**Demoulding gantry for wall-panel moulds**

**Who and why**
- Lightweight-concrete plants cast wall panels in steel moulds. Two people with a crane now pull each mould off the set casting; it is slow and moulds get bent.
- We want a floor-standing gantry that grips the mould, lifts it clear and carries it to the next station.
- 20 machines a year.

**The mould (fixed)**
- 3,430 mm long, 958 mm wide over its rims, 640 mm high.
- Top rim 50 mm square along both long sides, with 50 mm uprights below it every 422.5 mm, one at mid-length.
- At both stations the rim's underside is 1,260 mm above the floor.
- It travels sideways, its length across the line, and may overhang the machine's floor space.

**Work**
- Stations 2,400 mm apart.
- Raise the mould at least 950 mm.
- Carry a whole empty mould of 600 kg; pull with 7 kN on a stuck one.
- Travel at 0.35 m/s and lift at 0.14 m/s or faster.

**Safety**
- Hold 125% of the 7 kN, at rest, with power and air off.
- Never let go of a hanging mould.

**Site**
- Floor space 5.3 × 2.9 m, headroom 5.6 m, concrete floor for anchors.
- Machine mass up to 3.6 t.
- 400 V three-phase, 6.2 kW at most; air at 6 bar. The line's cabinet holds the controls.
- Indoors, damp, with cement dust everywhere. The plant's own fitters do the upkeep.

**Maker**
- A general machine builder: welding, machining, gear cutting, sheet work, grinding and painting in house; castings, forgings, mouldings, heat treatment and standard drive, guide and air components from regular suppliers.

The designer's answer:

**What a stuck mould asks**

The load is 7 kN when stripping and 5.9 kN when carrying 600 kg. I estimate the parts that rise with it at 445 kg, so 11.4 kN hangs on the lift. With a carriage of about 395 kg, 15.2 kN rolls on the runways. Sideways I allow a tenth of that, 1.5 kN. I take the load as shared evenly by the gripping points.

The mould lies across the travel, so it must pass between the posts. Between buffers the carriage moves 2,600 mm; with 958 mm of mould that sweeps 3,558 mm. Posts 4,300 apart on 400 mm floor plates leave 3,900.

**Pulling straight up**

A rope or chain hoist would save headroom, but when the casting lets go at one end the mould tips and jams on it. The lift must be rigid. With a single central mast, each kN of difference between hooks 700 mm from the middle would put 0.7 kN m on guide shoes 364 mm apart, or 1.9 kN per shoe. Two masts 800 mm apart turn it into 0.9 kN at the racks. So there are two masts, each with a module 5 rack, on one keyed cross shaft that keeps them level. The price is height: the tie beam rises to 5,045 mm.

**A lift drive with little to spare**

A 3 kW motor gives 20 N m. Through a 40:1 worm at about 76%, that is 610 N m, and on 18-tooth pinions of 45 mm radius, at 96%, 13 kN. Speed is 1,420/40 rpm × 283 mm = 167 mm/s.

The racks pull 100 mm in front of the guide rails and the teeth push the masts away, so each mast's two shoes together carry 1.2 times its rack force. With greased friction of 0.1 the lift needs 11.37/(1 − 0.12) = 12.9 kN. That only just fits, and dry guides would stall it. From rest the worm may reach only 47%, which asks about 32 N m of the motor, 1.6 times its rating, for a second. The inverter is set for that, and otherwise limits the lift to the reducer's 700 N m, or 14.9 kN.

The reducer's bore sets the shaft at 40 mm. At 14.9 kN it sees about 140 MPa in bending at each pinion's keyway, so it is tempered 42CrMo4. With all 7 kN at one end, that rack takes (7 × 1.375 + 2.18)/0.88 = 13.4 kN and its keyway about 250 MPa; fatigue there, with notch and torque, must be worked out before release. The motor's 30 N m brake faces 12.8 N m from the hanging load.

**Guides that live with cement**

Ball rails on the masts would be stiffer, but they would hang in the dust over the casting. I use T-section lift rails in aluminium shoes with acetal liners, which a fitter can change. At the limit the upper shoe carries 0.78 × 7.45 = 5.8 kN, under 1 MPa on its liner, or 10.5 kN and under 2 MPa with the pull at one end. Each shoe has a grease nipple, because the lift margin depends on grease. The runways are higher and carry the weight on size 30 ball blocks with scrapers, about 4 kN each.

**A carriage wider than it is long**

The rails are 1,800 mm apart but the blocks on each only 790. Driven from one side, the carriage would skew, so both sides are driven. Racks with teeth upward and a cross shaft would need one motor, but upward gaps collect cement. The teeth face inward, the pinions stand upright, and each has its own servo, geared together electronically. Moving 1,440 kg at 1 m/s² takes 1.4 kN; two 3.5 N m servos on 30:1 gearboxes give 5.2 kN, so smaller ones would also do. At 3,000 rpm the speed is 393 mm/s. A stop at 1 m/s² takes 77 mm, so the overtravel switches act 80 mm before the buffers, which take up what the relay's delay adds.

**Hooks that need no air to hold**

Four L-shaped hooks reach under the rim at x ±700, between uprights. The rim's edge bears 125 mm inboard of the pivot and tends to open the hook: 219 N m at 7 kN, 273 at proof load. A 63 mm cylinder at 6 bar pushes 1,870 N on a 131 mm lever, 245 N m. That is too little, and a larger bore would still hold nothing with the air gone. So each cylinder has an end lock for 2,140 N, which holds 280 N m by itself, and a check valve that traps the air; together they hold 525.

The 80 mm stroke swings a hook 34 degrees and takes its toe well outside the rim. The opening valve is wired through an optical switch that sees the rim only when the toes have sunk 25 mm clear of it.

The hooks are 20 mm S355 plate. At the bushed pivot hole 219 N m gives about 47 MPa.

**Plate, tube and a few milled seats**

At 20 machines a year, castings would need patterns for little gain. Nearly everything is laser-cut S235 plate and sawn tube, welded. Accuracy comes from seats milled after welding: rail and rack pads on the runways, carriage feet, drive bed, and the masts' rail grooves and rack pads.

The runways are 200 × 200 × 10 tube. With 7.6 kN at mid-span they see about 18 MPa and sag 1.3 mm. The 10 mm wall also takes M8 threads directly, and M10 in the end beams, which are the same tube. Posts are 200 square with 12 mm walls, in two lengths. Knee braces stiffen the frame across the travel; along it, plates with M20 bolts 310 mm apart join posts and runways.

Pinions are hobbed from 42CrMo4 with hardened teeth. Bushes and wear pads are bronze. Motors, reducers, rails, racks, bearings, cylinders and valves are bought.

**Cables to a moving frame**

One energy chain in a tray outside the right runway brings power, signals and air. The carriage's tubes are the ducts from there. Down to the hook frame, hose and cable drop as one coil on a guide rod behind the right mast. Everything ends at one connector housing low on a post.

**Putting it up and looking after it**

Anchor the lower posts, add the upper ones, lower the top frame on and brace it. Fit rails, racks and carriage, then lower the masts through the carriage and slide the shoes on. The cross shaft with reducer, pinions and bearings goes in as a unit; jack screws set its mesh. Travel drives and hook frame follow. Then each mast guide is set, up to 2 mm either way, and dowelled. Hooks and cables come last. The shoes' grease nipples face the rear.

**Check against the brief**

- Floor space: met, 4.8 × 2.6 m of 5.3 × 2.9. Headroom: met, 5.05 m of 5.6 with the masts fully up.
- Mass: met by estimate, about 3.2 t of 3.6.
- Stations: met, 2,400 mm apart; beyond each, 20 mm remain to the overtravel switch and 100 to the buffers. Raise: met, 1,095 mm against 950, from the rim's height to the upper limit switch.
- Speeds: met, 0.39 and 0.167 m/s against 0.35 and 0.14.
- 600 kg and 7 kN: not shown. With greased guides at a guessed 0.1 they take 11.7 and 12.9 of 13 kN, and 7 kN at one end takes 13.0. The lift pinions must go to 16 teeth, for 14.6 kN at 0.149 m/s. To be tested, with the start from rest.
- 125% with power and air off: the lift's brake holds, 30 against 14.8 N m. The end locks alone hold only with even sharing and a centred mould, 280 against 273 N m. Missed if just two hooks carry it: each then needs 547 N m, against 525 from lock and trapped air. Each hook must get a mechanical latch that by itself holds 4.375 kN at the toe's tip, 155 mm inboard, where the rim of an off-centre mould can bear: 678 N m. Lifting gear's usual safety factor counts from the 7 kN. With 16-tooth pinions the lift has 14.6 × 0.88 − 11.37 = 1.5 kN to spare, out of which it must also raise the latches.
- No release while hanging: to be tested under load; it rests on a single landing switch and the end locks. A second switch of another kind, over the other rim, must be wired in series with it and both checked at every lift, so that a dusty lens can't free the mould.
- Power: 5.2 kW at the shafts, about 6.2 kW drawn. No margin; to be measured. If it is more, the controls must bar lifting and travelling at once.
- Dust and damp: to be tested.
- Upkeep by the plant's fitters: open. The shoes' nipples are 3.07 and 3.43 m up; safe access and a greasing interval have to be settled.

The weak spots stay open: a lift that depends on grease, one cylinder per hook until the latches are in, and a stripping force still to be measured on a real casting, which the buyer must provide.

The model that follows has neither the latches, nor the 16-tooth pinions, nor the second switch yet. All must be drawn in and tested under load before release.

design.py (build123d, millimetres) builds the pieces and their assembly, and ends with product, the parts list, where each made piece names the folder of its shop programs. Part 1 of 5:

FILE: design.py
"""Demoulding gantry: a carriage on two runways, twin rack-driven masts and a frame with four swing hooks."""

import math

from build123d import *


X, Y, Z = Vector(1, 0, 0), Vector(0, 1, 0), Vector(0, 0, 1)
SIDES = (1, -1)  # right, left
ENDS = (-1, 1)  # front, rear
CLEAR = {4: 4.5, 5: 5.5, 6: 6.6, 8: 9, 10: 11, 12: 13.5, 14: 15.5, 16: 17.5, 20: 22}  # ISO 273 holes
PITCH = {4: 0.7, 5: 0.8, 6: 1.0, 8: 1.25, 10: 1.5, 12: 1.75, 14: 2.0, 16: 2.0, 20: 2.5}
TAP_DRILL = {4: 3.3, 5: 4.2, 6: 5.0, 8: 6.8, 10: 8.5, 12: 10.2, 14: 12.0, 16: 14.0, 20: 17.5}


def grid(x, y, about=(0, 0)):
    """The four corners of a bolt pattern x by y."""
    return [(about[0] + i * x / 2, about[1] + j * y / 2) for i in ENDS for j in ENDS]


def row(count, pitch):
    return [(k - (count - 1) / 2) * pitch for k in range(count)]


def bolt_circle(diameter):
    return grid(diameter / math.sqrt(2), diameter / math.sqrt(2))


# Hollow sections: width, height, wall, corner radius
POST_TUBE = (200, 200, 12, 14)
FRAME_TUBE = (200, 200, 10, 12)
CARRIAGE_TUBE = MAST_TUBE = (100, 100, 8, 10)
RISER_TUBE = (100, 200, 6, 10)
LIGHT_TUBE = (100, 100, 5, 9)
NARROW_TUBE = (50, 100, 5, 9)
BIG, SMALL, NARROW = FRAME_TUBE[0], CARRIAGE_TUBE[0], NARROW_TUBE[0]
VENT = 6  # vent of a tube that is welded shut

# Posts. Plates are length, width, thickness; gussets are reach, height, thickness
POST_X, POST_Y, SPLICE_Z, POST_TOP = 1100, 2150, 1850, 3224
BASE_PLATE, ANCHOR_HOLES, ANCHOR_D, DRAIN_D = (400, 400, 20), grid(300, 300), 24, 120  # bolted to the floor; the site's M20 anchors aren't drawn
SPLICE_FLANGE, SPLICE_HOLES, SPLICE_CORNER = (220, 330, 20), grid(120, 270), 20
BASE_GUSSET, SPLICE_GUSSET, SEAT_GUSSET, GUSSET_LAND = (80, 80, 15), (60, 75, 15), (220, 405, 20), 10
POST_SLOPE, POST_FLAT, CAP_T = 50, 40, 6
SLOPE_RUN = BIG - POST_FLAT
SLOPE_DROP = SLOPE_RUN * math.tan(math.radians(POST_SLOPE))
UPPER_POST_Z = SPLICE_Z + SPLICE_FLANGE[2]
UPPER_POST_L = POST_TOP - UPPER_POST_Z
SEAT_PLATE, SIDE_PLATE, SIDE_HOLES = (250, 400, 20), (400, 190, 25), grid(310, 120)

# Top frame and knee braces
RUNWAY_X, RUNWAY_L, RUNWAY_Z = 850, 4800, 3140
BEAM_LOW, BEAM_TOP = RUNWAY_Z - BIG / 2, RUNWAY_Z + BIG / 2
BEAM_IN, BEAM_OUT = RUNWAY_X - BIG / 2, RUNWAY_X + BIG / 2
BRACE_Z, BRACE_PLATE, BRACE_PAD_T, BRACE_HOLES = 2325, (200, 150, 12), 15, grid(150, 110)
HEAD_PLATE, HEAD_HOLES = (200, 120, 10), grid(150, 86)  # screwed into the end beam's wall
BRACE_RISE = BEAM_LOW - HEAD_PLATE[2] - BRACE_Z
BRACE_HEAD_X = POST_X - BIG / 2 - BRACE_PAD_T - BRACE_PLATE[2] - BRACE_RISE
BRACE_L = BRACE_RISE * math.sqrt(2)

# Travel guides: HGR30 rails and HGW30 flanged blocks. A pad is welded on each runway, and its seats and shoulders for rail and rack are milled
# and tapped in the welded frame. It is two bars, butt-welded, each as long as the mill reaches
RAIL_X, RAIL_L, RAIL_PITCH = 900, 3800, 80
RAIL_PAD, PAD_SEAT = (150, 1920, 18), 15
RAIL_Z, RAIL_HOLES = BEAM_TOP + PAD_SEAT, row(2 * RAIL_PAD[1] // RAIL_PITCH, RAIL_PITCH)
RAIL_HALF = [(14, 0), (14, 7), (10, 10), (10, 14), (14, 18), (14, 22), (11, 26)]
RAIL_SEAT, BLOCK_H, BLOCK_HOLES = 14, 42, grid(72, 52)

# Racks and pinions
PRESSURE_ANGLE, TRAVEL_BACKLASH, LIFT_BACKLASH, ROOT_FILLET = 20, 0.2, 0.3, 0.42
TRAVEL_MODULE, TRAVEL_TEETH, TRAVEL_FACE, TRAVEL_HUB, TRAVEL_BORE = 2.5, 30, 28, (56, 17), 32  # pinion
TRAVEL_PINION_L = TRAVEL_FACE + TRAVEL_HUB[1]
TRAVEL_RACK, TRAVEL_RACK_TEETH, RACK_PITCH, RACK_HOLE_BACK, RACK_HOLE_D = (25, 25), 381, 192, 3.5, 7
TRAVEL_RACK_Y, TRAVEL_RACK_HOLES = 2 * RACK_PITCH, row(16, RACK_PITCH)
TRAVEL_RACK_L = TRAVEL_RACK_TEETH * math.pi * TRAVEL_MODULE
TRAVEL_RACK_X = RUNWAY_X - RAIL_PAD[0] / 2 + TRAVEL_RACK[1] / 2
TRAVEL_R = TRAVEL_MODULE * TRAVEL_TEETH / 2
PAD_LAND = (TRAVEL_RACK[1] - RAIL_PAD[0] / 2, RAIL_X - RUNWAY_X - RAIL_HALF[0][0])  # between the rack's shoulder and the rail's
PAD_RAIL_HOLES = [(RAIL_X - RUNWAY_X, y) for y in row(RAIL_PAD[1] // RAIL_PITCH, RAIL_PITCH)]
PAD_RACK_HOLES = [(TRAVEL_RACK_X + RACK_HOLE_BACK - RUNWAY_X, y) for y in row(RAIL_PAD[1] // RACK_PITCH, RACK_PITCH)]
LIFT_MODULE, LIFT_TEETH, LIFT_FACE, LIFT_HUB = 5, 18, 56, (70, 22)
LIFT_RACK, LIFT_RACK_TEETH, LIFT_RACK_HOLES, RACK_PAD = (50, 40), 95, row(6, 280), (70, 15, 1490)
LIFT_RACK_TAP = (16, 20)  # depth of thread and of hole
LIFT_RACK_L = LIFT_RACK_TEETH * math.pi * LIFT_MODULE
LIFT_R = LIFT_MODULE * LIFT_TEETH / 2
SHAFT_KEY, GEARBOX_KEY, SERVO_KEY = (12, 8, 5, 3.3), (10, 8, 5, 3.3), (6, 6, 3.5, 2.8)  # DIN 6885: width, height, depth in shaft and in hub

# Axes. From here on, the y of all that travels is measured from the masts' centre line
MAST_Y, TRAVEL_END, STATION = 585, 1300, 1200
TRAVEL = (-TRAVEL_END - MAST_Y, TRAVEL_END - MAST_Y)
LIFT = (-250, 950)

# Carriage. Its feet, drive bed and riser plates are faced in the weldment, before the jack plates go on
CARRIAGE_L, FRONT_Y, REAR_Y, SMALL_CAP_T, PILLOW_X = 1900, -300, 250, 4, 530
MID_Y, BACK_Y, CROSS_L = (FRONT_Y + REAR_Y) / 2, REAR_Y + SMALL / 2, REAR_Y - FRONT_Y - SMALL
FOOT, FOOT_OUT, BLOCK_OUT = (100, 220, 20), 60, 120
FOOT_Z = RAIL_Z + BLOCK_H
CAR_LOW = FOOT_Z + FOOT[2]
CAR_Z, CAR_TOP = CAR_LOW + SMALL / 2, CAR_LOW + SMALL
DECK, BED_W, BED_Y, SLIDE_Y = (110, 650, 10), 148, (-415, 55), (-400, 20)  # the bed's width fits the mill's vises
DECK_T, BED_GUSSET, BED_JACK, JACK_X = DECK[2], (60, 70, 10), (160, 40, 12), 57
JACK_HOLES = [(s * JACK_X, 2.5 * DECK_T) for s in SIDES]
SLOT_PLAY = 12  # how far a slot lets a drive be set toward its rack

# Lift drive: NMRV110 reducer, IEC B5 motor flange, UCP208 pillow blocks
MAST_X = 400
RACK_BACK = -SMALL / 2 - RACK_PAD[1]
SHAFT_Y = RACK_BACK - LIFT_RACK[1] + LIFT_MODULE - LIFT_R
REDUCER_HALF, REDUCER_CENTRES, REDUCER_FLANGE, REDUCER_RATIO = 125, 110, 160, 40  # ratio
REDUCER_HOLES, MOTOR_HOLES, MOTOR_FLANGE_T = grid(115, 170), bolt_circle(215), 12
SHAFT_Z = CAR_TOP + 3 * DECK_T + REDUCER_HALF
MOTOR_Y, MOTOR_Z = SHAFT_Y - REDUCER_CENTRES, SHAFT_Z + REDUCER_FLANGE
MOTOR_GLAND, ENCODER_WAY, ENCODER_D, ENCODER_Z = Vector(-62, -110, 105), Vector(-0.6, 0.8, 0), 50, 306
SHAFT_D, SHAFT_L, SHAFT_FIT, SHAFT_CHAMFER = 40, 1098, 0.02, 0.3
SLEEVE, REDUCER_HUB = (48.3, 4), 77.5  # spacer tube between the reducer and the left pinion
SLEEVE_L = MAST_X - LIFT_FACE / 2 - REDUCER_HUB
KEYWAYS = [(MAST_X + 10, 63), (-MAST_X - 10, 63), (0, 125)]  # place, length
SET_SCREW_Z = LIFT_FACE + LIFT_HUB[1] / 2
PILLOW_H, PILLOW_L, PILLOW_FOOT, PILLOW_HOLES, COLLAR_X = 49.2, 184, 18, [(0, y) for y in row(2, 137)], -25
RISER_PLATE, SHIM, RISER_JACK = (110, 260, 15), (80, 240, 10), (100, 48, 12)  # each shim is milled to bring its bearing in line with the reducer
SHIM_Z = SHAFT_Z - PILLOW_H - SHIM[2]
RISER_TOP = SHIM_Z - RISER_PLATE[2]
RISER_JACK_Z, JACK_CORNER = SHAFT_Z - PILLOW_H + PILLOW_FOOT / 2, 6
PILLOW_BODY, PILLOW_TOP, PILLOW_BEVEL = (42, 102), 56, 31  # the housing over its foot: width and length, height over the shaft, bevelled shoulders
YOKE_T, YOKE_NOSE, YOKE_TOP, YOKE_ARM, YOKE_REACH, YOKE_BORE = 15, 36, 50, 40, 168, 48
YOKE_X = PILLOW_X - RISER_PLATE[0] / 2 - YOKE_T
WEAR_PAD, WEAR_AT, WEAR_PITCH = (70, 30, 9), (127, YOKE_TOP - YOKE_ARM / 2), 50  # between arm and mast, 1 mm clear of the mast
WEAR_HOLES = [(y, 0) for y in row(2, WEAR_PITCH)]
STAY, STAY_Y, EDGE_TAP = (17, 87), 30, (18, 22)  # torque stay behind the pinion: from, to, and its screw
STAY_Z = RISER_TOP + RISER_PLATE[2] / 2 - SHAFT_Z
PRESS, RUN, EDGE = 0.07, 0.06, 0.5  # interference of a bush, by which its bore closes too; play of a pin; lead-in chamfer

# Mast guides: ISO 7465 T90/B rail in lined shoes. The pads for rail and rack are milled on the welded mast
GUIDE_X, GUIDE_PLATE, GUIDE_Z, GUIDE_CHANNEL = 235, (130, 524, 20), 3247, 3  # the shoes are keyed into the channel
SHELF, SHELF_HOLES, GUIDE_GUSSET = (110, 130, 12), grid(40, 90, (-72, 0)), (90, 200, 10)
SETTING_HOLE, DECK_GAP = 14, 3  # let each guide be set both ways against its rail
DOWEL, DOWEL_HOLES = (16, 26), [(-25, y) for y in row(2, 90)]  # reamed through deck and shelf once the guide is set
T_FOOT, T_HEIGHT, T_BLADE, T_LENGTH, T_Z = (90, 10), 75, 16, 2100, 2880
T_HOLES = [(y, z) for y in row(2, 60) for z in row(8, 280)]
GUIDE_PAD, GUIDE_SEAT, SEAT_PLAY = (10, SMALL, T_LENGTH), 6, 0.1
T_GROOVE = (-T_FOOT[0] / 2, T_FOOT[0] / 2 + 2)  # the rail's foot, as rolled, may be 1.5 wider: it lies against one shoulder and is drilled from that edge
SHOE, SHOE_HOLES, SHOE_TAP, SHOE_EDGE, SHOE_SLOT, SHOE_FLOOR = (86, 160, 60), grid(60, 110), (28, 32), 1, 32, 10
SHOE_PITCH, SHOE_BACK = GUIDE_PLATE[1] - SHOE[1], GUIDE_PLATE[2] - GUIDE_CHANNEL
FLANK_PLAY, TIP_PLAY, LINER_LUG = 0.2, 1, (8, 6)  # liner
LINER_SLEEVE, LINER_SINK = (8, 5.3, 3), 20  # its screw is tightened on a steel sleeve, in a counterbore that is also both flanks' grease pocket
LINER_FLOOR = MAST_X - SMALL / 2 - GUIDE_SEAT - T_HEIGHT - GUIDE_X - SHOE_BACK - TIP_PLAY
NIPPLE_AT, NIPPLE_STUD, GREASE_WAY = Vector(SHOE[0] / 2, 0, LINER_FLOOR), 5.5, 4  # a nipple in each shoe's rear side feeds the pocket with lithium grease
NIPPLE_TAP = (9, (SHOE[0] - SHOE_SLOT) / 2)

# Masts, tie beam and buffers. The flanges are welded on and drilled in pairs, with the masts clamped parallel in one jig
HOOK_FRAME_TOP, MAST_L, MAST_FLANGE, MAST_HOLES, TIE_L = 1740, 2195, (200, 200, 15), grid(150, 150), 1000
MAST_LOW = HOOK_FRAME_TOP + 2 * MAST_FLANGE[2]
MAST_Z, MAST_TOP = MAST_LOW + MAST_L / 2, MAST_LOW + MAST_L
TIE_Z = MAST_TOP + 2 * MAST_FLANGE[2] + SMALL / 2
LIFT_RACK_Z = SHAFT_Z - 29 * math.pi * LIFT_MODULE  # a gap faces the pinion
ACCESS_D = 20  # way to the rack's screws through the back of the mast
BUFFER_D, BUFFER_H, BUFFER_STUD = 50, 45, 25  # buffers, dogs and strikers
STOP_ARM, STOP_Y, DOG = (60, 60, 138), 88, (50, 30, 60)  # sawn bars along y (height, width, length)
STOP_ARM_Y, STOP_REACH = REAR_Y - (SMALL + STOP_ARM[2]) / 2, STOP_ARM[0] / 2 + BUFFER_H
BUFFER_PLATE, BUFFER_Z, STRIKER, STRIKER_Z = (70, 90, 25), 3195, (70, 227, 25), 3163
STRIKER_Y = FRONT_Y + SMALL / 2

# Travel drives: 80-frame servos on size 100 planetary gearboxes
SERVO_X = TRAVEL_RACK_X - TRAVEL_RACK[1] / 2 + TRAVEL_MODULE - TRAVEL_R
SERVO_Y = TRAVEL_RACK_Y + 79 * math.pi * TRAVEL_MODULE - MAST_Y  # a gap faces the pinion
SERVO_PAD, SERVO_BACK, SERVO_SHELF, SERVO_GUSSET = (210, 80, 20), (210, 106, 12), (150, 150, 12), (100, 80, 8)
SERVO_BOLTS, SERVO_RIB_X, SERVO_Z = grid(160, 40), 60, 3297
SERVO_FACE = BACK_Y + SERVO_PAD[2] + SERVO_BACK[2]
GEARBOX_Z, GEARBOX_L, GEARBOX_PILOT, GEARBOX_RATIO = SERVO_Z + SERVO_SHELF[2], 100, 90, 30  # ratio
GEARBOX_HOLES, SERVO_HOLES, SERVO_FLANGE_T, SERVO_PLUG = bolt_circle(120), bolt_circle(90), 8, Vector(0, 58, 110)
PINION_Z, PLUG_ENTRY = RAIL_Z + 2, 6
GEARBOX_TIP, GEARBOX_TAP = PINION_Z - GEARBOX_Z + 0.5, 28
TRAVEL_KEY_L, TRAVEL_KEY_AT = 40, Vector(TRAVEL_BORE / 2 - GEARBOX_KEY[2], 0, PINION_Z - GEARBOX_Z + TRAVEL_PINION_L / 2)
COOLER, COOLER_END, COOLER_FLOOR = (266, 48, 16), 10, 4  # finned cap of the bracket, which is the servo's heat sink: its back is an arc
FIN_GAP, FIN_PITCH, FIN_DROP = 10, 16, 10
FIN_GAPS = row(17, FIN_PITCH)
FINS = [(x, round(COOLER[2] - FIN_DROP * (2 * x / COOLER[0]) ** 2)) for x in row(16, FIN_PITCH)]  # place, height: lower toward the ends
COOLER_SCREWS, COOLER_TAP = [(x, SERVO_BACK[2] / 2) for x in FIN_GAPS[5:12:6]], (14, 18)
END_WASHER, PINION_WASHER = (28, 4), (44, 5)

# Hook frame, hooks and cylinders. A cylinder has the sizes of ISO 15552, with that standard's AB6 rear clevis and an ISO 8140 rod clevis
HOOK_FRAME = (1500, 1150)
HOOK_FRAME_Z, HOOK_X = HOOK_FRAME_TOP - SMALL / 2, HOOK_FRAME[0] / 2 - SMALL / 2
PIVOT_Y, LUG_R, LUG_T, LUG_L, LUG_TAIL, LUG_GAP = 600, 22, 12, 112, 90, 21.5
PIVOT_Z = HOOK_FRAME_TOP + LUG_R
HOOK_T, HOOK_W, HOOK_ARM, TOE_DROP, TOE_REACH, TOE_TIP, HEEL_DROP = 20, 42, 138, 322, 158, 18, 388
PIVOT_D, HOOK_BORE, PIVOT_HEAD, PIVOT_TAP, LUG_SPACER_D = 20, 25, (28, 5), (14, 18), 24
PIVOT_L = LUG_GAP + 2 * LUG_T
CLEVIS_D, CLEVIS_HEAD, CLIP_GROOVE, CLIP_PLAY, PIN_END = 16, (22, 3), (12, 1.35), 0.2, 6  # groove for DIN 6799
ROD_CLEVIS, REAR_CLEVIS, CLEVIS_THROAT = (32, 16), (51, 21), 32  # width, gap
EYE_T, EYE_Y = ROD_CLEVIS[1] - 0.3, HOOK_ARM - CLEVIS_THROAT  # the hook's eye is milled down to enter the clevis
ANCHOR_Y, ANCHOR_H, ANCHOR_R, ANCHOR_T = 195, 32, 16, 20
ANCHOR_Z = HOOK_FRAME_TOP + ANCHOR_H
BORE, STROKE, CHAMBER, BARREL, PORTS, REEDS = 63, 80, (73, 192), (57, 208), (45, 220), (92, 172)
CYLINDER_L = math.hypot(PIVOT_Y - ANCHOR_Y, PIVOT_Z + HOOK_ARM - ANCHOR_Z)
ROD_THREAD = (CYLINDER_L - 80, CYLINDER_L - 48)  # M16 x 1.5
CHECK_VALVE, PILOT = 24, (47, 6)  # a check valve on the rear port; a pilot hose from the front port opens it
END_LOCK = (22, 8)  # on the front cap: its sprung bolt catches the rod when the hook is shut, and air on the front port lifts it


def lever_angle(length):
    """The angle at a hook's pivot between its arm and the cylinder's anchor, for a length between the cylinder's pins."""
    base = math.hypot(PIVOT_Y - ANCHOR_Y, PIVOT_Z - ANCHOR_Z)
    return math.degrees(math.acos((base ** 2 + HOOK_ARM ** 2 - length ** 2) / (2 * base * HOOK_ARM)))


HOOK_SWING = lever_angle(CYLINDER_L) - lever_angle(CYLINDER_L - STROKE)

# Energy chain, its tray and the switch brackets. Folded pieces are reach, width, thickness, leg down, leg up
LINK_PITCH, LINK_H, LINK_W, CHAIN_END_L, CHAIN_FOOT = 46, 35, 80, 90, 1
LINKS, FIRST_BEND, BENDS = 97, 67, 11
LINK_TURN, LINK_PLAY, LINK_SWING = 180 / BENDS, 0.5, 70  # a free link swings until the crossbars meet
TRAY, TRAY_Z, TRAY_SCREWS, LEG_HOLE = (155, 1799, 3, 45, 50), 3097, row(5, 380), 27
TRAY_YS = [50 + y for y in row(2, TRAY[1] + 1)]  # two lengths, to fit the laser's table and the press brake
CHAIN_X, CHAIN_Y, CHAIN_Z = 1058, -1575, TRAY_Z + TRAY[2] + CHAIN_FOOT + LINK_H / 2  # its lane clears the heads of the runway's bolts
CHAIN_TOP_Z = CHAIN_Z + LINK_PITCH / math.tan(math.radians(LINK_TURN / 2))
CHAIN_TOP_Y = CHAIN_Y + (2 * FIRST_BEND + BENDS - 1 - LINKS) * LINK_PITCH - MAST_Y
CHAIN_HOLES, CABLE_DROP, CABLE_SLOT = [(x, -80) for x in row(2, 40)], 47, (66, 52)
IN_CHAIN = {"control": (12, -25.5, 0), "right servo": (11, -13, 1), "air": (10, -1.5, 1), "lift motor": (13, 11.5, 1), "left servo": (11, 25, 0)}  # diameter, place, row
CHAIN_BRACKET, BRACKET_SCREWS = (TRAY[0], 120, 4, 95, 0), row(2, 92)
BRACKET_Y, BRACKET_Z = CHAIN_TOP_Y - CABLE_DROP, CHAIN_TOP_Z - LINK_H / 2 - CHAIN_FOOT - CHAIN_BRACKET[2]
SWITCH_BRACKET, SWITCH_BRACKET_Z, SWITCH_UP, SWITCH_SCREWS = (243, 80, 4, 45, 117), 3153, 84, row(2, 50)
SWITCH_D, SWITCH_L, SWITCH_NUT, SWITCH_GAP = 18, 65, 4, 2.5  # M18 x 1 inductive switch
FLAG, FLAG_X, FLAG_Y, LIMIT_PLATE = (40, 95, 5), 558, -278, (40, 260, 10)
LIMIT_LEAD = 35  # a dog covers its switch so far before it meets the buffer
LIMIT_HOLES = [(0, e * (STOP_REACH + LIMIT_LEAD)) for e in ENDS]
SWITCH_TAB, TAB_END, SWITCH_OUT = (80, 40, 6), 20, 25  # a tab holds its switch so far from the edge that it is welded under
OVERTRAVEL_LEAD, CAM_W, CAM_T = 80, 30, 10  # the cam covers an overtravel switch from so far before the buffer
CAM_L = 2 * (OVERTRAVEL_LEAD + BUFFER_H) + STRIKER[2] + BUFFER_PLATE[2]
LANDING_Y, LANDING_DROP, SET_DOWN = 452, 20, 25  # the landing switch sees the mould's rim once the toes have sunk so far clear of it

# Boxes (length, width, depth off their mounting face), valve and cable ways
DUCT_D, OUTLET_D, DRAW_HOLE_Y = 50, 25, 140  # cables are led round the carriage's corner through the draw hole
COIL, COIL_R, ROD_D, ROD_TAP = Vector(270, 160, 0), 38, 16, (18, 22)  # the twin coil to the hook frame slides on a rod behind the right mast
COIL_SEAT, COIL_SEAT_MIDDLE, ROD_LUG = (200, 100, 10), (35, -2), (40, 200, 10)
TWIN_CLAMP, TWIN_PITCH, CLAMP_Z = (36, 30, 27), 20, 12  # DIN 3015-3
SEAT_CLAMP, ROD_L = (-COIL_R, -35), TIE_Z - SMALL / 2 + 20 - HOOK_FRAME_TOP - COIL_SEAT[2]
OUTLETS = {"right servo": (590, 13), "air": (COIL.X + COIL_R - TWIN_PITCH / 2, 0), "lift motor": (-110, -13), "control": (-400, 7), "left servo": (-590, -7)}
WIDE_OUTLETS = [x for line, (x, _) in OUTLETS.items() if "servo" in line]  # these pass the servos' plugs
NARROW_OUTLETS = [place for line, place in OUTLETS.items() if "servo" not in line]
IO_BOX, IO_BOX_X, IO_BOX_HOLES, BOX_WALL = (240, 100, 76), -400, grid(190, 56), 3
LID_HOLES = grid(IO_BOX[0] - 14, IO_BOX[1] - 14)
IO_GLANDS, IO_FLOOR, MODULE_X, MODULE_HOLES = row(4, 50), 13, 51, [(x, 0) for x in row(2, 50)]
DIN_RAIL, RAIL_BOSSES = (70, 35, 7.5), [(s * MODULE_X + x, y) for s in SIDES for x, y in MODULE_HOLES]  # EN 60715 top-hat rail
FEED_Y, FEED_Z, INLET = CHAIN_Y - 60, TRAY_Z + 34, Vector(870, -1890, BEAM_LOW)  # where the cables leave the runway, and where they enter it
BASE_BOX, BASE_BOX_HOLES, BASE_PAD = (100, 130, 76), grid(70, 150), (210, 190, 15)
BASE_BOX_AT = Vector(POST_X - BIG / 2 - BASE_PAD[2], -2015, 590)  # on the front right post, under its trunking
TRUNKING, TRUNKING_Z, TRUNKING_SCREWS, TRUNKING_LUG = (60, 2160, 1), BASE_BOX_AT.Z + BASE_BOX[0] / 2, (60, 1010, 2060), (40, 120, BASE_PAD[2])
EARTH_SPOT, EARTH_LUG = (130, 50), (28, 1.5)
STOP_BOX, STOP_PAD, STOP_Z, STOP_HOLES, EAR_T, GLAND_Z = (70, 70, 42), (110, 70, 10), 1400, [(x, 0) for x in row(2, 90)], 4, 20
VALVE, VALVE_X, HUB, HUB_X, UNIT_HOLES = (140, 60, 56), -170, (170, 56, 28), 110, [(x, 0) for x in row(2, 60)]
HOSE_Y = 58

# The mould that the hooks carry
MOULD, MOULD_RIB, MOULD_SKIN, MOULD_BAYS, DIVIDER_X = (3430, 850, 640), 50, 4, 8, -1070
MOULD_Z = PIVOT_Z - TOE_DROP + MOULD_RIB - MOULD[2]
MOULD_RIBS = row(MOULD_BAYS + 1, (MOULD[0] - MOULD_RIB) / MOULD_BAYS)
MOULD_OUT = MOULD[1] / 2 + MOULD_SKIN + MOULD_RIB
TIE_DOWNS, TIE_DOWN_Y = (MOULD_RIBS[2], MOULD_RIBS[-3]), MOULD_OUT + 20
AXLES, AXLE_Z, AXLE_D, WHEEL_GAUGE, WHEEL, WHEEL_FLANGE = row(3, 1260), -135, 30, 620, (130, 40), (150, 10)

CUT = Mode.SUBTRACT
ALONG_X, ALONG_Y = Plane.YZ.location, Plane.ZX.location


# ---------------------------------------------------------------- features

def disc(diameter, z0, z1, mode=Mode.ADD):
    """Adds or cuts a cylinder from z0 to z1 at the current locations."""
    with Locations((0, 0, (z0 + z1) / 2)):
        Cylinder(diameter / 2, abs(z1 - z0), mode=mode)


def block(x, y, z, mode=Mode.ADD):
    """Adds or cuts a box; each size is a (from, to) pair, or a length that is centred."""
    spans = [s if isinstance(s, tuple) else (-s / 2, s / 2) for s in (x, y, z)]
    with Locations(tuple((a + b) / 2 for a, b in spans)):
        Box(*(abs(b - a) for a, b in spans), mode=mode)


def bore(diameter, points, z0, z1):
    with Locations(*points):
        disc(diameter, z0, z1, CUT)


def tap_blind(thread, points, depths):
    bore(thread, points, 0, depths[0])
    bore(TAP_DRILL[thread], points, 0, depths[1])


def facing(origin, z, x=None):
    """A place whose z axis, and x axis if it matters, point the given ways."""
    return Plane(origin, x_dir=x, z_dir=z).location


def plate(size, *holes, corner=0, middle=(0, 0), slots=None):
    """A flat plate; holes are (diameter, points), slots (width, direction, points)."""
    with BuildPart() as piece:
        with BuildSketch():
            with Locations(middle):
                RectangleRounded(*size[:2], corner) if corner else Rectangle(*size[:2])
            if slots:
                with Locations(*slots[2]):
                    SlotCenterToCenter(SLOT_PLAY, slots[0], rotation=slots[1], mode=CUT)
        extrude(amount=size[2])
        for diameter, points in holes:
            bore(diameter, points, 0, size[2])
    return piece.part


def gusset(size, land=GUSSET_LAND):
    reach, height, thickness = size
    with BuildPart() as piece:
        with BuildSketch():
            Polygon((0, 0), (reach, 0), (reach, GUSSET_LAND), (land, height), (0, height), align=None)
        extrude(amount=thickness)
    return piece.part


def tube(size, length, holes=(), lies=Location()):
    """A hollow section, centred along z. Holes go through one wall: (diameter, that wall's outward way, offset from the middle), in the product's axes."""
    width, height, wall, radius = size
    with BuildPart() as piece:
        with BuildSketch():
            RectangleRounded(width, height, radius)
            RectangleRounded(width - 2 * wall, height - 2 * wall, radius - wall, mode=CUT)
        extrude(amount=length / 2, both=True)
        for diameter, way, spot in holes:
            place = lies.inverse() * facing(spot, way)
            face = (width if abs(place.z_axis.direction.X) > 0.5 else height) / 2
            bore(diameter, [place], face - wall, face)
    return piece.part


def bar(size):
    """A sawn length of bar, centred along z."""
    with BuildPart() as piece:
        Box(*size)
    return piece.part


def ring(outside, inside, z0, z1, edge=0):
    with BuildPart() as piece:
        disc(outside, z0, z1)
        disc(inside, z0, z1, CUT)
        if edge:
            chamfer(piece.edges().filter_by(GeomType.CIRCLE).group_by(SortBy.RADIUS)[-1], edge)
    return piece.part


def rack(size, module, teeth):
    """A rack, centred along z, with its teeth toward +y; it ends in half teeth."""
    pitch, flank = math.pi * module, math.tan(math.radians(PRESSURE_ANGLE))
    root, tip = pitch / 4 - 1.25 * module * flank, pitch / 4 + module * flank
    top, floor, end = size[1] / 2, size[1] / 2 - 2.25 * module, teeth * pitch / 2
    gaps = [point for z in row(teeth, pitch) for point in ((top, z - tip), (floor, z - root), (floor, z + root), (top, z + tip))]
    with BuildPart() as piece:
        with BuildSketch(Plane.YZ.offset(-size[0] / 2)):
            Polygon((-top, -end), (top, -end), *gaps, (top, end), (-top, end), align=None)
        extrude(amount=size[0])
    return piece.part


def gear_outline(module, teeth, backlash):
    """An involute spur gear with a tooth on +x."""
    pitch_r, alpha = module * teeth / 2, math.radians(PRESSURE_ANGLE)
    base_r, root_r, tip_r = pitch_r * math.cos(alpha), pitch_r - 1.25 * module, pitch_r + module

    def point(radius, tooth, side):
        roll = math.acos(min(base_r / radius, 1))
        half = (math.pi * module / 2 - backlash) / (2 * pitch_r) + math.tan(alpha) - alpha - math.tan(roll) + roll
        flare = 0.1 * max(base_r - radius, 0) / radius  # below the base circle
        angle = 2 * math.pi * tooth / teeth + side * (half + flare)
        return radius * math.cos(angle), radius * math.sin(angle)

    radii = [base_r + (tip_r - base_r) * (k / 5) ** 1.5 for k in range(6)]
    with BuildSketch() as outline:
        with BuildLine():
            for tooth in range(teeth):
                for side in ENDS:
                    Line(point(root_r, tooth, side), point(base_r, tooth, side))
                    Spline(*[point(r, tooth, side) for r in radii])
                RadiusArc(point(tip_r, tooth, -1), point(tip_r, tooth, 1), -tip_r)
                RadiusArc(point(root_r, tooth, 1), point(root_r, tooth + 1, -1), -root_r)
        make_face()
        roots = [corner for corner in outline.vertices() if Vector(corner).length < root_r + 0.01]
        fillet(roots, min(ROOT_FILLET * module, 0.9 * (base_r - root_r)))
    return outline.sketch


def keyed_bore(diameter, key, z0, z1):
    disc(diameter, z0, z1, CUT)
    block((0, diameter / 2 + key[3]), key[0], (z0, z1), CUT)


def lead_in(diameter, z, way, size=EDGE):
    """Chamfers the mouth of a bore that opens upward (way 1) or downward (-1) at z."""
    with Locations((0, 0, z - way * size / 2)):
        Cone(*(diameter / 2, diameter / 2 + size)[::way], size, mode=CUT)


# ---------------------------------------------------------------- posts and top frame

def make_base_plate():
    return plate(BASE_PLATE, (ANCHOR_D, ANCHOR_HOLES), (DRAIN_D, [(0, 0)]), corner=3)


def make_lower_post():
    return tube(POST_TUBE, SPLICE_Z - SPLICE_FLANGE[2] - BASE_PLATE[2])


def make_base_gusset():
    return gusset(BASE_GUSSET)


def make_splice_flange():
    with BuildPart() as piece:
        with BuildSketch() as outline:
            Rectangle(*SPLICE_FLANGE[:2])
            chamfer(outline.vertices(), SPLICE_CORNER)
            Circle(DRAIN_D / 2, mode=CUT)
        extrude(amount=SPLICE_FLANGE[2])
        bore(CLEAR[16], SPLICE_HOLES, 0, SPLICE_FLANGE[2])
    return piece.part


def make_splice_gusset():
    return gusset(SPLICE_GUSSET)


def make_upper_post():
    slope = math.radians(POST_SLOPE)
    with BuildPart() as piece:
        add(tube(POST_TUBE, UPPER_POST_L))
        split(bisect_by=Plane((POST_FLAT - BIG / 2, 0, UPPER_POST_L / 2), z_dir=(math.sin(slope), 0, math.cos(slope))), keep=Keep.BOTTOM)
    return piece.part


def make_post_cap():
    return plate((round(math.hypot(SLOPE_RUN, SLOPE_DROP)) - 1, BIG - 4, CAP_T), corner=3)


def make_post_top_strip():
    return plate((POST_FLAT, BIG - 4, CAP_T))


def make_seat_plate():
    return plate(SEAT_PLATE)


def make_seat_gusset():
    return gusset(SEAT_GUSSET, land=35)


def make_side_plate():
    return plate(SIDE_PLATE, (CLEAR[20], SIDE_HOLES))


def make_runway_pad():
    return plate(SIDE_PLATE, (20, SIDE_HOLES))


def make_brace_pad():
    return plate((*BRACE_PLATE[:2], BRACE_PAD_T), (12, BRACE_HOLES))


def make_brace_plate():
    return plate(BRACE_PLATE, (CLEAR[12], BRACE_HOLES))


def make_brace_head():
    return plate(HEAD_PLATE, (CLEAR[10], HEAD_HOLES))


def make_knee_brace():
    with BuildPart() as piece:
        add(tube(NARROW_TUBE, BRACE_L + 2 * SMALL, [(VENT, -Y, (0, 0, 0))]))
        for end in ENDS:
            split(bisect_by=Plane((0, 0, end * BRACE_L / 2), z_dir=(0, 1, end)), keep=Keep.BOTTOM)
    return piece.part


def runway(holes=()):
    return tube(FRAME_TUBE, RUNWAY_L - 2 * CAP_T, [*holes, (VENT, -Z, (0, 0, 0))], ALONG_Y)


def make_right_runway():
    tray = [(8, X, (0, tray + y, TRAY_Z - LEG_HOLE - RUNWAY_Z)) for tray in TRAY_YS for y in TRAY_SCREWS]
    switches = [(8, -X, (0, e * STATION + FLAG_Y + y, SWITCH_BRACKET_Z - LEG_HOLE - RUNWAY_Z)) for e in ENDS for y in SWITCH_SCREWS]
    feed = [(DUCT_D, -Z, (INLET.X - RUNWAY_X, INLET.Y, 0)), (DUCT_D, X, (0, FEED_Y, FEED_Z - RUNWAY_Z))]
    return runway(tray + switches + feed)


def make_left_runway():
    return runway()


def make_runway_cap():
    return plate((BIG, BIG, CAP_T), corner=FRAME_TUBE[3])


def make_end_beam():
    braces = [(10, -Z, (s * BRACE_HEAD_X + x, y, 0)) for s in SIDES for x, y in HEAD_HOLES]
    return tube(FRAME_TUBE, 2 * BEAM_IN, [*braces, (VENT, -Z, (0, 0, 0))], ALONG_X)


def make_rail_pad():
    """+x outward: the rack's seat, a land and the rail's seat."""
    width, length, height = RAIL_PAD
    with BuildPart() as piece:
        block(width, length, (0, PAD_SEAT))
        block(PAD_LAND, length, (0, height))
        bore(8, PAD_RAIL_HOLES, 0, height)
        bore(6, PAD_RACK_HOLES, 0, height)
    return piece.part


def make_travel_rack():
    with BuildPart() as piece:
        add(rack(TRAVEL_RACK, TRAVEL_MODULE, TRAVEL_RACK_TEETH))
        bore(RACK_HOLE_D, [facing((0, -RACK_HOLE_BACK, z), X) for z in TRAVEL_RACK_HOLES], -TRAVEL_RACK[0], TRAVEL_RACK[0])
    return piece.part


# ---------------------------------------------------------------- folded sheet

def folded(size, screws, screw_drop=LEG_HOLE):
    """A shelf along +x with a screwed leg down at x = 0 and, if it has one, a leg up at its edge. Bends have an inside radius of one thickness."""
    reach, width, t, down, up = size
    rim = [(reach, up), (reach - t, up), (reach - t, t)] if up else [(reach, t)]
    bends = {t: [(t, 0), (reach - t, t)], 2 * t: [(0, t), (reach, 0)]}
    with BuildPart() as piece:
        with BuildSketch(Plane.XZ) as section:
            Polygon((0, -down), (t, -down), (t, 0), (reach, 0), *rim, (0, t), align=None)
            for radius, corners in bends.items():
                fillet([section.vertices().sort_by_distance((*c, 0))[0] for c in corners[:2 if up else 1]], radius)
        extrude(amount=width / 2, both=True)
        bore(CLEAR[8], [facing((0, y, -screw_drop), X) for y in screws], 0, t)
    return piece.part


def make_chain_tray():
    with BuildPart() as piece:
        add(folded(TRAY, TRAY_SCREWS))
        with Locations((CHAIN_X - BEAM_OUT, CHAIN_Y - TRAY_YS[0])):
            bore(CLEAR[6], CHAIN_HOLES, 0, TRAY[2])
    return piece.part


def make_chain_bracket():
    with BuildPart() as piece:
        add(folded(CHAIN_BRACKET, BRACKET_SCREWS, BRACKET_Z - CAR_Z))
        with Locations((CHAIN_X - BEAM_OUT, CABLE_DROP)):
            bore(CLEAR[6], CHAIN_HOLES, 0, CHAIN_BRACKET[2])
            block(CABLE_SLOT[0], (-14 - CABLE_SLOT[1], -14), (0, CHAIN_BRACKET[2]), CUT)
        bore(DUCT_D + 10, [facing((0, 0, CAR_Z - BRACKET_Z), X)], 0, CHAIN_BRACKET[2])
    return piece.part


def make_switch_bracket():
    with BuildPart() as piece:
        add(folded(SWITCH_BRACKET, SWITCH_SCREWS))
        bore(SWITCH_D + 0.5, [facing((0, 0, SWITCH_UP), X)], 0, SWITCH_BRACKET[0])
    return piece.part


# ---------------------------------------------------------------- carriage

def make_front_beam():
    return tube(CARRIAGE_TUBE, CARRIAGE_L - 2 * SMALL_CAP_T, [(VENT, -Z, (0, 0, 0))], ALONG_X)


def make_rear_beam():
    """It is also the cable duct to the three motors; the lines are drawn in through its ends, which have plugs."""
    outlets = [(OUTLET_D, Y, (x, 0, z)) for x, z in NARROW_OUTLETS] + [(DUCT_D, Y, (x, 0, 0)) for x in WIDE_OUTLETS]
    screws = [(5, Y, (IO_BOX_X + x, 0, z)) for x, z in IO_BOX_HOLES] + [(6, -Z, (COIL.X + COIL_R, 0, 0))]
    return tube(CARRIAGE_TUBE, CARRIAGE_L - 2 * SMALL_CAP_T, [(DUCT_D, -Y, (RAIL_X, 0, 0)), *outlets, *screws], ALONG_X)


def make_cross_member():
    return tube(CARRIAGE_TUBE, CROSS_L, [(VENT, -Z, (0, 0, 0))], ALONG_Y)


def make_duct_member():
    screws = [(8, X, (0, BRACKET_Y - MID_Y + y, 0)) for y in BRACKET_SCREWS]
    ways = [(DUCT_D, X, (0, BRACKET_Y - MID_Y, 0)), (DUCT_D, -X, (0, DRAW_HOLE_Y - MID_Y, 0))]
    return tube(CARRIAGE_TUBE, CROSS_L, ways + screws, ALONG_Y)


def make_beam_cap():
    return plate((SMALL, SMALL, SMALL_CAP_T), corner=CARRIAGE_TUBE[3])


def make_carriage_foot():
    return plate(FOOT, (CLEAR[10], BLOCK_HOLES), middle=(0, FOOT_OUT - BLOCK_OUT), corner=3)


def make_top_deck():
    return plate(DECK, (SETTING_HOLE, SHELF_HOLES), (DOWEL[0], DOWEL_HOLES), middle=(-DECK_GAP - DECK[0] / 2, MID_Y))


def make_under_deck():
    return plate(DECK, (10, SHELF_HOLES), (DOWEL[0], DOWEL_HOLES), middle=(-DECK_GAP - DECK[0] / 2, MID_Y))


def make_centre_deck():
    return plate((BED_JACK[0], *DECK[1:]), middle=(0, MID_Y - SHAFT_Y), slots=(CLEAR[12], 90, REDUCER_HOLES))


def make_drive_bed():
    return plate((BED_W, BED_Y[1] - BED_Y[0], DECK_T), middle=(0, sum(BED_Y) / 2 - SHAFT_Y), slots=(CLEAR[12], 90, REDUCER_HOLES))


def make_slide_plate():
    return plate((BED_W, SLIDE_Y[1] - SLIDE_Y[0], DECK_T), (CLEAR[12], REDUCER_HOLES), middle=(0, sum(SLIDE_Y) / 2 - SHAFT_Y))


def make_bed_gusset():
    return gusset(BED_GUSSET)


def make_bed_jack_plate():
    return plate(BED_JACK, (8, JACK_HOLES), middle=(0, BED_JACK[1] / 2), corner=4)


def make_riser():
    return tube(RISER_TUBE, RISER_TOP - CAR_TOP)


def riser_plate(side):
    with BuildPart() as piece:
        add(plate(RISER_PLATE, (14, PILLOW_HOLES)))
        tap_blind(8, [facing((-side * RISER_PLATE[0] / 2, STAY_Y, RISER_PLATE[2] / 2), side * X)], EDGE_TAP)
    return piece.part


def make_riser_plate():
    return riser_plate(1)


def make_left_riser_plate():
    return riser_plate(-1)


def make_pillow_shim():
    return plate(SHIM, (CLEAR[14], PILLOW_HOLES))


def make_riser_jack_plate():
    with BuildPart() as piece:
        with BuildSketch() as outline:
            Rectangle(*RISER_JACK[:2], align=(Align.CENTER, Align.MIN))
            chamfer(outline.vertices().group_by(Axis.Y)[-1], JACK_CORNER)
        extrude(amount=RISER_JACK[2])
        bore(10, [(0, RISER_JACK_Z - RISER_TOP)], 0, RISER_JACK[2])
    return piece.part


def make_guide_plate():
    with BuildPart() as piece:
        add(plate(GUIDE_PLATE, (CLEAR[10], [(y, shoe + z) for shoe in row(2, SHOE_PITCH) for y, z in SHOE_HOLES])))
        block(SHOE[0] + SEAT_PLAY, GUIDE_PLATE[1], (SHOE_BACK, GUIDE_PLATE[2]), CUT)
    return piece.part


def make_upper_shelf():
    return plate(SHELF, (10, SHELF_HOLES), (DOWEL[0], DOWEL_HOLES), middle=(-SHELF[0] / 2, 0))


def make_lower_shelf():
    return plate(SHELF, (SETTING_HOLE, SHELF_HOLES), (DOWEL[0], DOWEL_HOLES), middle=(-SHELF[0] / 2, 0))


def make_guide_gusset():
    return gusset(GUIDE_GUSSET)


def make_guide_shoe():
    with BuildPart() as piece:
        block(*SHOE[:2], (0, SHOE[2]))
        block(SHOE_SLOT, SHOE[1], (SHOE_FLOOR, SHOE[2]), CUT)
        chamfer(piece.edges().filter_by(Axis.Y).group_by(Axis.Z)[-1], SHOE_EDGE)
        tap_blind(10, SHOE_HOLES, SHOE_TAP)
        tap_blind(6, [facing(NIPPLE_AT, -X)], NIPPLE_TAP)
        bore(5, [(0, 0)], 0, SHOE_FLOOR)
    return piece.part


def make_shoe_liner():
    """It lies in its shoe's slot, and its two lugs hook over the shoe's ends."""
    length, gap = SHOE[1] + 2 * LINER_LUG[0], T_BLADE + 2 * FLANK_PLAY
    with BuildPart() as piece:
        block(SHOE_SLOT - SEAT_PLAY, length, (SHOE_FLOOR - LINER_LUG[1], SHOE[2]))
        block(SHOE_SLOT, SHOE[1] + 2 * FLANK_PLAY, (0, SHOE_FLOOR), CUT)
        block(gap, length, (LINER_FLOOR, SHOE[2]), CUT)
        chamfer(piece.edges().filter_by(Axis.Y).group_by(Axis.Z)[-1].sort_by(Axis.X)[1:3], SHOE_EDGE)
        disc(LINER_SLEEVE[0] + SEAT_PLAY, SHOE_FLOOR, LINER_FLOOR, CUT)
        disc(LINER_SINK, SHOE_FLOOR + LINER_SLEEVE[2], SHOE[2], CUT)
        bore(GREASE_WAY, [facing(NIPPLE_AT, -X)], 0, SHOE[0])  # through both flanks, so that it fits either way round
    return piece.part


def make_liner_sleeve():
    return ring(*LINER_SLEEVE[:2], 0, LINER_SLEEVE[2])


def make_stop_arm():
    with BuildPart() as piece:
        add(bar(STOP_ARM))
        bore(10, [facing((0, 0, STOP_Y - STOP_ARM_Y), X)], -STOP_ARM[0], STOP_ARM[0])
    return piece.part


def make_limit_plate():
    return plate(LIMIT_PLATE, (SWITCH_D + 0.5, LIMIT_HOLES), corner=4)


def make_switch_flag():
    return plate(FLAG)


def make_striker():
    """Welded on by its head; the blade is set back to clear the runway."""
    width, height, thickness = STRIKER
    neck = CAR_LOW + CARRIAGE_TUBE[3] - STRIKER_Z
    with BuildPart() as piece:
        with BuildSketch():
            Polygon((-width, 0), (-5, 0), (-5, neck), (0, neck), (0, height), (-width, height), align=None)
        extrude(amount=thickness)
    return piece.part


def make_buffer_plate():
    return plate(BUFFER_PLATE, (10, [(0, 0)]), middle=(0, BUFFER_D / 2 - BUFFER_PLATE[1] / 2))


def make_switch_tab():
    """About its switch; it is welded on by its +x end."""
    return plate(SWITCH_TAB, (SWITCH_D + 0.5, [(0, 0)]), middle=(SWITCH_TAB[0] / 2 - TAB_END, 0), corner=4)


def make_limit_cam():
    """Its stem is welded to the striker's edge."""
    with BuildPart() as piece:
        with BuildSketch():
            Rectangle(CAM_W, CAM_L)
            Rectangle(SWITCH_OUT, STRIKER[2], align=(Align.MIN, Align.CENTER))
        extrude(amount=CAM_T)
    return piece.part


def make_stop_button_pad():
    return plate(STOP_PAD, (5, STOP_HOLES))


def make_connector_pad():
    """About the connector, +x up."""
    screws = BASE_BOX_HOLES + [(BASE_BOX[0] / 2 + TRUNKING_SCREWS[0], 0)]
    return plate(BASE_PAD, (6, screws), (8, [EARTH_SPOT]), middle=((BASE_PAD[0] - BASE_BOX[0]) / 2 - 10, 0), corner=6)


def make_trunking_lug():
    return plate(TRUNKING_LUG, (6, [(0, 0)]), middle=(0, (TRUNKING[0] - TRUNKING_LUG[1]) / 2), corner=4)


def make_servo_pad():
    return plate(SERVO_PAD, (12, SERVO_BOLTS))


def make_servo_back():
    top = SERVO_Z + SERVO_BACK[1] - CAR_Z
    with BuildPart() as piece:
        add(plate(SERVO_BACK, middle=(0, top - SERVO_BACK[1] / 2), slots=(CLEAR[12], 0, SERVO_BOLTS), corner=4))
        tap_blind(5, [facing((x, top, z), -Y) for x, z in COOLER_SCREWS], COOLER_TAP)
    return piece.part


def make_servo_cooler():
    length, depth, height = COOLER
    with BuildPart() as piece:
        with BuildSketch():
            with BuildLine():
                Polyline((-length / 2, COOLER_END), (-length / 2, 0), (length / 2, 0), (length / 2, COOLER_END))
                ThreePointArc((length / 2, COOLER_END), (0, depth), (-length / 2, COOLER_END))
            make_face()
        extrude(amount=height, dir=Z)
        with Locations(*[(x, 0) for x in FIN_GAPS]):
            block(FIN_GAP, (0, depth), (COOLER_FLOOR, height), CUT)
        for x, top in FINS:
            with Locations((x, 0)):
                block(FIN_GAP, (0, depth), (top, height + 1), CUT)
        bore(CLEAR[5], COOLER_SCREWS, 0, COOLER_FLOOR)
    return piece.part

def make_servo_shelf():
    return plate(SERVO_SHELF, (GEARBOX_PILOT + 0.3, [(0, 0)]), (CLEAR[8], GEARBOX_HOLES), middle=(0, SERVO_FACE + SERVO_SHELF[1] / 2 - SERVO_Y))


def make_servo_gusset():
    return gusset(SERVO_GUSSET)


# ---------------------------------------------------------------- drive pieces

def make_travel_pinion():
    with BuildPart() as piece:
        extrude(gear_outline(TRAVEL_MODULE, TRAVEL_TEETH, TRAVEL_BACKLASH), TRAVEL_FACE, dir=Z)
        disc(TRAVEL_HUB[0], TRAVEL_FACE, TRAVEL_PINION_L)
        chamfer(piece.edges().group_by(Axis.Z)[-1], 1)
        keyed_bore(TRAVEL_BORE, GEARBOX_KEY, 0, TRAVEL_PINION_L)
        lead_in(TRAVEL_BORE, TRAVEL_PINION_L, 1)
    return piece.part


def make_lift_pinion():
    length = LIFT_FACE + LIFT_HUB[1]
    with BuildPart() as piece:
        extrude(gear_outline(LIFT_MODULE, LIFT_TEETH, LIFT_BACKLASH), LIFT_FACE, dir=Z)
        disc(LIFT_HUB[0], LIFT_FACE, length)
        chamfer(piece.edges().group_by(Axis.Z)[-1], 1)
        keyed_bore(SHAFT_D, SHAFT_KEY, 0, length)
        lead_in(SHAFT_D, 0, -1, 1)
        bore(8, [facing((0, 0, SET_SCREW_Z), X)], 0, LIFT_HUB[0])
    return piece.part


def make_cross_shaft():
    with BuildPart() as piece:
        Cylinder((SHAFT_D - SHAFT_FIT) / 2, SHAFT_L)
        chamfer(piece.edges().filter_by(GeomType.CIRCLE), SHAFT_CHAMFER)
        with BuildSketch(Plane.YZ.offset(SHAFT_D / 2 - SHAFT_KEY[2])):
            for place, length in KEYWAYS:
                with Locations((0, place)):
                    SlotOverall(length, SHAFT_KEY[0], rotation=90)
        extrude(amount=SHAFT_KEY[2], mode=CUT)
    return piece.part


def make_shaft_sleeve():
    return ring(SLEEVE[0], SLEEVE[0] - 2 * SLEEVE[1], 0, SLEEVE_L)


def make_yoke():
    """It rides on the cross shaft. Its arm lies along the mast's outer face, and keeps the rack from leaving the pinion sideways."""
    under, tail = YOKE_TOP - YOKE_ARM, STAY_Z - 13
    with BuildPart() as piece:
        with BuildSketch() as outline:
            Polygon((-YOKE_NOSE, -YOKE_ARM), (STAY[0], -YOKE_ARM), (STAY[0], tail), (STAY[1], tail), (STAY[1], under),
                    (YOKE_REACH, under), (YOKE_REACH, YOKE_TOP), (-YOKE_NOSE, YOKE_TOP), align=None)
            fillet(outline.vertices().filter_by(lambda corner: corner.Y < YOKE_TOP and corner.X < YOKE_REACH), 8)
        extrude(amount=YOKE_T)
        bore(YOKE_BORE, [(0, 0)], 0, YOKE_T)
        with Locations(WEAR_AT):
            bore(CLEAR[6], WEAR_HOLES, 0, YOKE_T)
        bore(CLEAR[10], [(STAY_Y, STAY_Z)], 0, YOKE_T)
    return piece.part


def make_wear_pad():
    return plate(WEAR_PAD, (6, WEAR_HOLES))


def make_yoke_bush():
    return ring(YOKE_BORE + PRESS, SHAFT_D + RUN + PRESS, 0, YOKE_T, edge=EDGE)


def make_end_washer():
    return ring(END_WASHER[0], CLEAR[6], 0, END_WASHER[1])


def make_pinion_washer():
    return ring(PINION_WASHER[0], CLEAR[12], 0, PINION_WASHER[1])


# ---------------------------------------------------------------- masts and hook frame

def mast(side):
    rail = [(8, -side * X, (0, y, T_Z - MAST_Z + z)) for y, z in T_HOLES]
    screws = [(d, way, (0, 0, LIFT_RACK_Z - MAST_Z + z)) for d, way in ((CLEAR[10], -Y), (ACCESS_D, Y)) for z in LIFT_RACK_HOLES]
    return tube(MAST_TUBE, MAST_L, rail + screws)


def make_right_mast():
    return mast(1)


def make_left_mast():
    return mast(-1)


def make_mast_flange():
    return plate(MAST_FLANGE, (CLEAR[16], MAST_HOLES), corner=12)


def make_rack_pad():
    with BuildPart() as piece:
        Box(*RACK_PAD)
        bore(CLEAR[10], [facing((0, 0, z), Y) for z in LIFT_RACK_HOLES], -RACK_PAD[1], RACK_PAD[1])
    return piece.part


def make_guide_pad():
    """Its back lies on x = 0; the rail's foot lies against the groove's shoulder on -y."""
    thickness, width, length = GUIDE_PAD
    with BuildPart() as piece:
        block((0, thickness), width, length)
        block((GUIDE_SEAT, thickness), T_GROOVE, length, CUT)
        bore(CLEAR[8], [facing((0, y, z), X) for y, z in T_HOLES], 0, thickness)
    return piece.part


def make_lift_rack():
    spots = [facing((0, -LIFT_RACK[1] / 2, z), Y) for z in LIFT_RACK_HOLES]
    with BuildPart() as piece:
        add(rack(LIFT_RACK, LIFT_MODULE, LIFT_RACK_TEETH))
        tap_blind(10, spots, LIFT_RACK_TAP)
    return piece.part


def make_stop_dog():
    return bar(DOG)


def make_tie_beam():
    return tube(LIGHT_TUBE, TIE_L - 2 * SMALL_CAP_T, [(VENT, -Z, (0, 0, 0))], ALONG_X)


def make_rod_lug():
    return plate(ROD_LUG, (ROD_D + 1, [(0, 0)]), middle=(0, (ROD_LUG[0] - ROD_LUG[1]) / 2), corner=6)


def make_coil_rod():
    with BuildPart() as piece:
        disc(ROD_D, 0, ROD_L)
        tap_blind(8, [(0, 0)], ROD_TAP)
    return piece.part


def make_coil_seat():
    return plate(COIL_SEAT, (CLEAR[8], [(0, 0)]), (6, [SEAT_CLAMP]), middle=COIL_SEAT_MIDDLE, corner=6)


def make_frame_rail():
    return tube(NARROW_TUBE, HOOK_FRAME[0])


def make_frame_side():
    return tube(LIGHT_TUBE, HOOK_FRAME[1] - 2 * NARROW, [(VENT, -Z, (0, 0, 0))], ALONG_Y)


def make_frame_bearer():
    return tube(LIGHT_TUBE, HOOK_FRAME[1] - 2 * NARROW, [(DUCT_D, s * X, (0, HOSE_Y, 0)) for s in SIDES], ALONG_Y)


def make_frame_spine():
    screws = [(5, Y, (unit + x, 0, 0)) for unit in (VALVE_X, HUB_X) for x, _ in UNIT_HOLES]
    return tube(NARROW_TUBE, 2 * MAST_X - SMALL, screws, ALONG_X)


def make_frame_strut():
    return tube(NARROW_TUBE, HOOK_X - MAST_X - SMALL, [(VENT, -Z, (0, 0, 0))], ALONG_X)


def make_hook_lug():
    """About the pivot, +x outward. It lies on the frame, and its tail tapers down the frame's face."""
    face = HOOK_FRAME[1] / 2 - PIVOT_Y
    with BuildPart() as piece:
        with BuildSketch() as outline:
            Polygon((-LUG_L - LUG_R, -LUG_R), (face, -LUG_R), (face, -LUG_R - LUG_TAIL), (face + 6, -LUG_R - LUG_TAIL),
                    (LUG_R, -LUG_R / 2), (LUG_R, LUG_R), (-LUG_L - LUG_R, LUG_R), align=None)
            fillet(outline.vertices().group_by(Axis.Y)[-1], 18)
        extrude(amount=LUG_T)
        bore(PIVOT_D, [(0, 0)], 0, LUG_T)
        bore(CLEAR[12], [(-LUG_L, 0)], 0, LUG_T)
    return piece.part


def make_lug_spacer():
    return ring(LUG_SPACER_D, CLEAR[12], 0, LUG_GAP, edge=EDGE)


def make_cylinder_anchor():
    with BuildPart() as piece:
        with BuildSketch():
            Circle(ANCHOR_R)
            Polygon((-2 * ANCHOR_R, -ANCHOR_H), (ANCHOR_R, -ANCHOR_H), (ANCHOR_R, 0), (-ANCHOR_R, 0), align=None)
        extrude(amount=ANCHOR_T)
        bore(CLEVIS_D, [(0, 0)], 0, ANCHOR_T)
    return piece.part
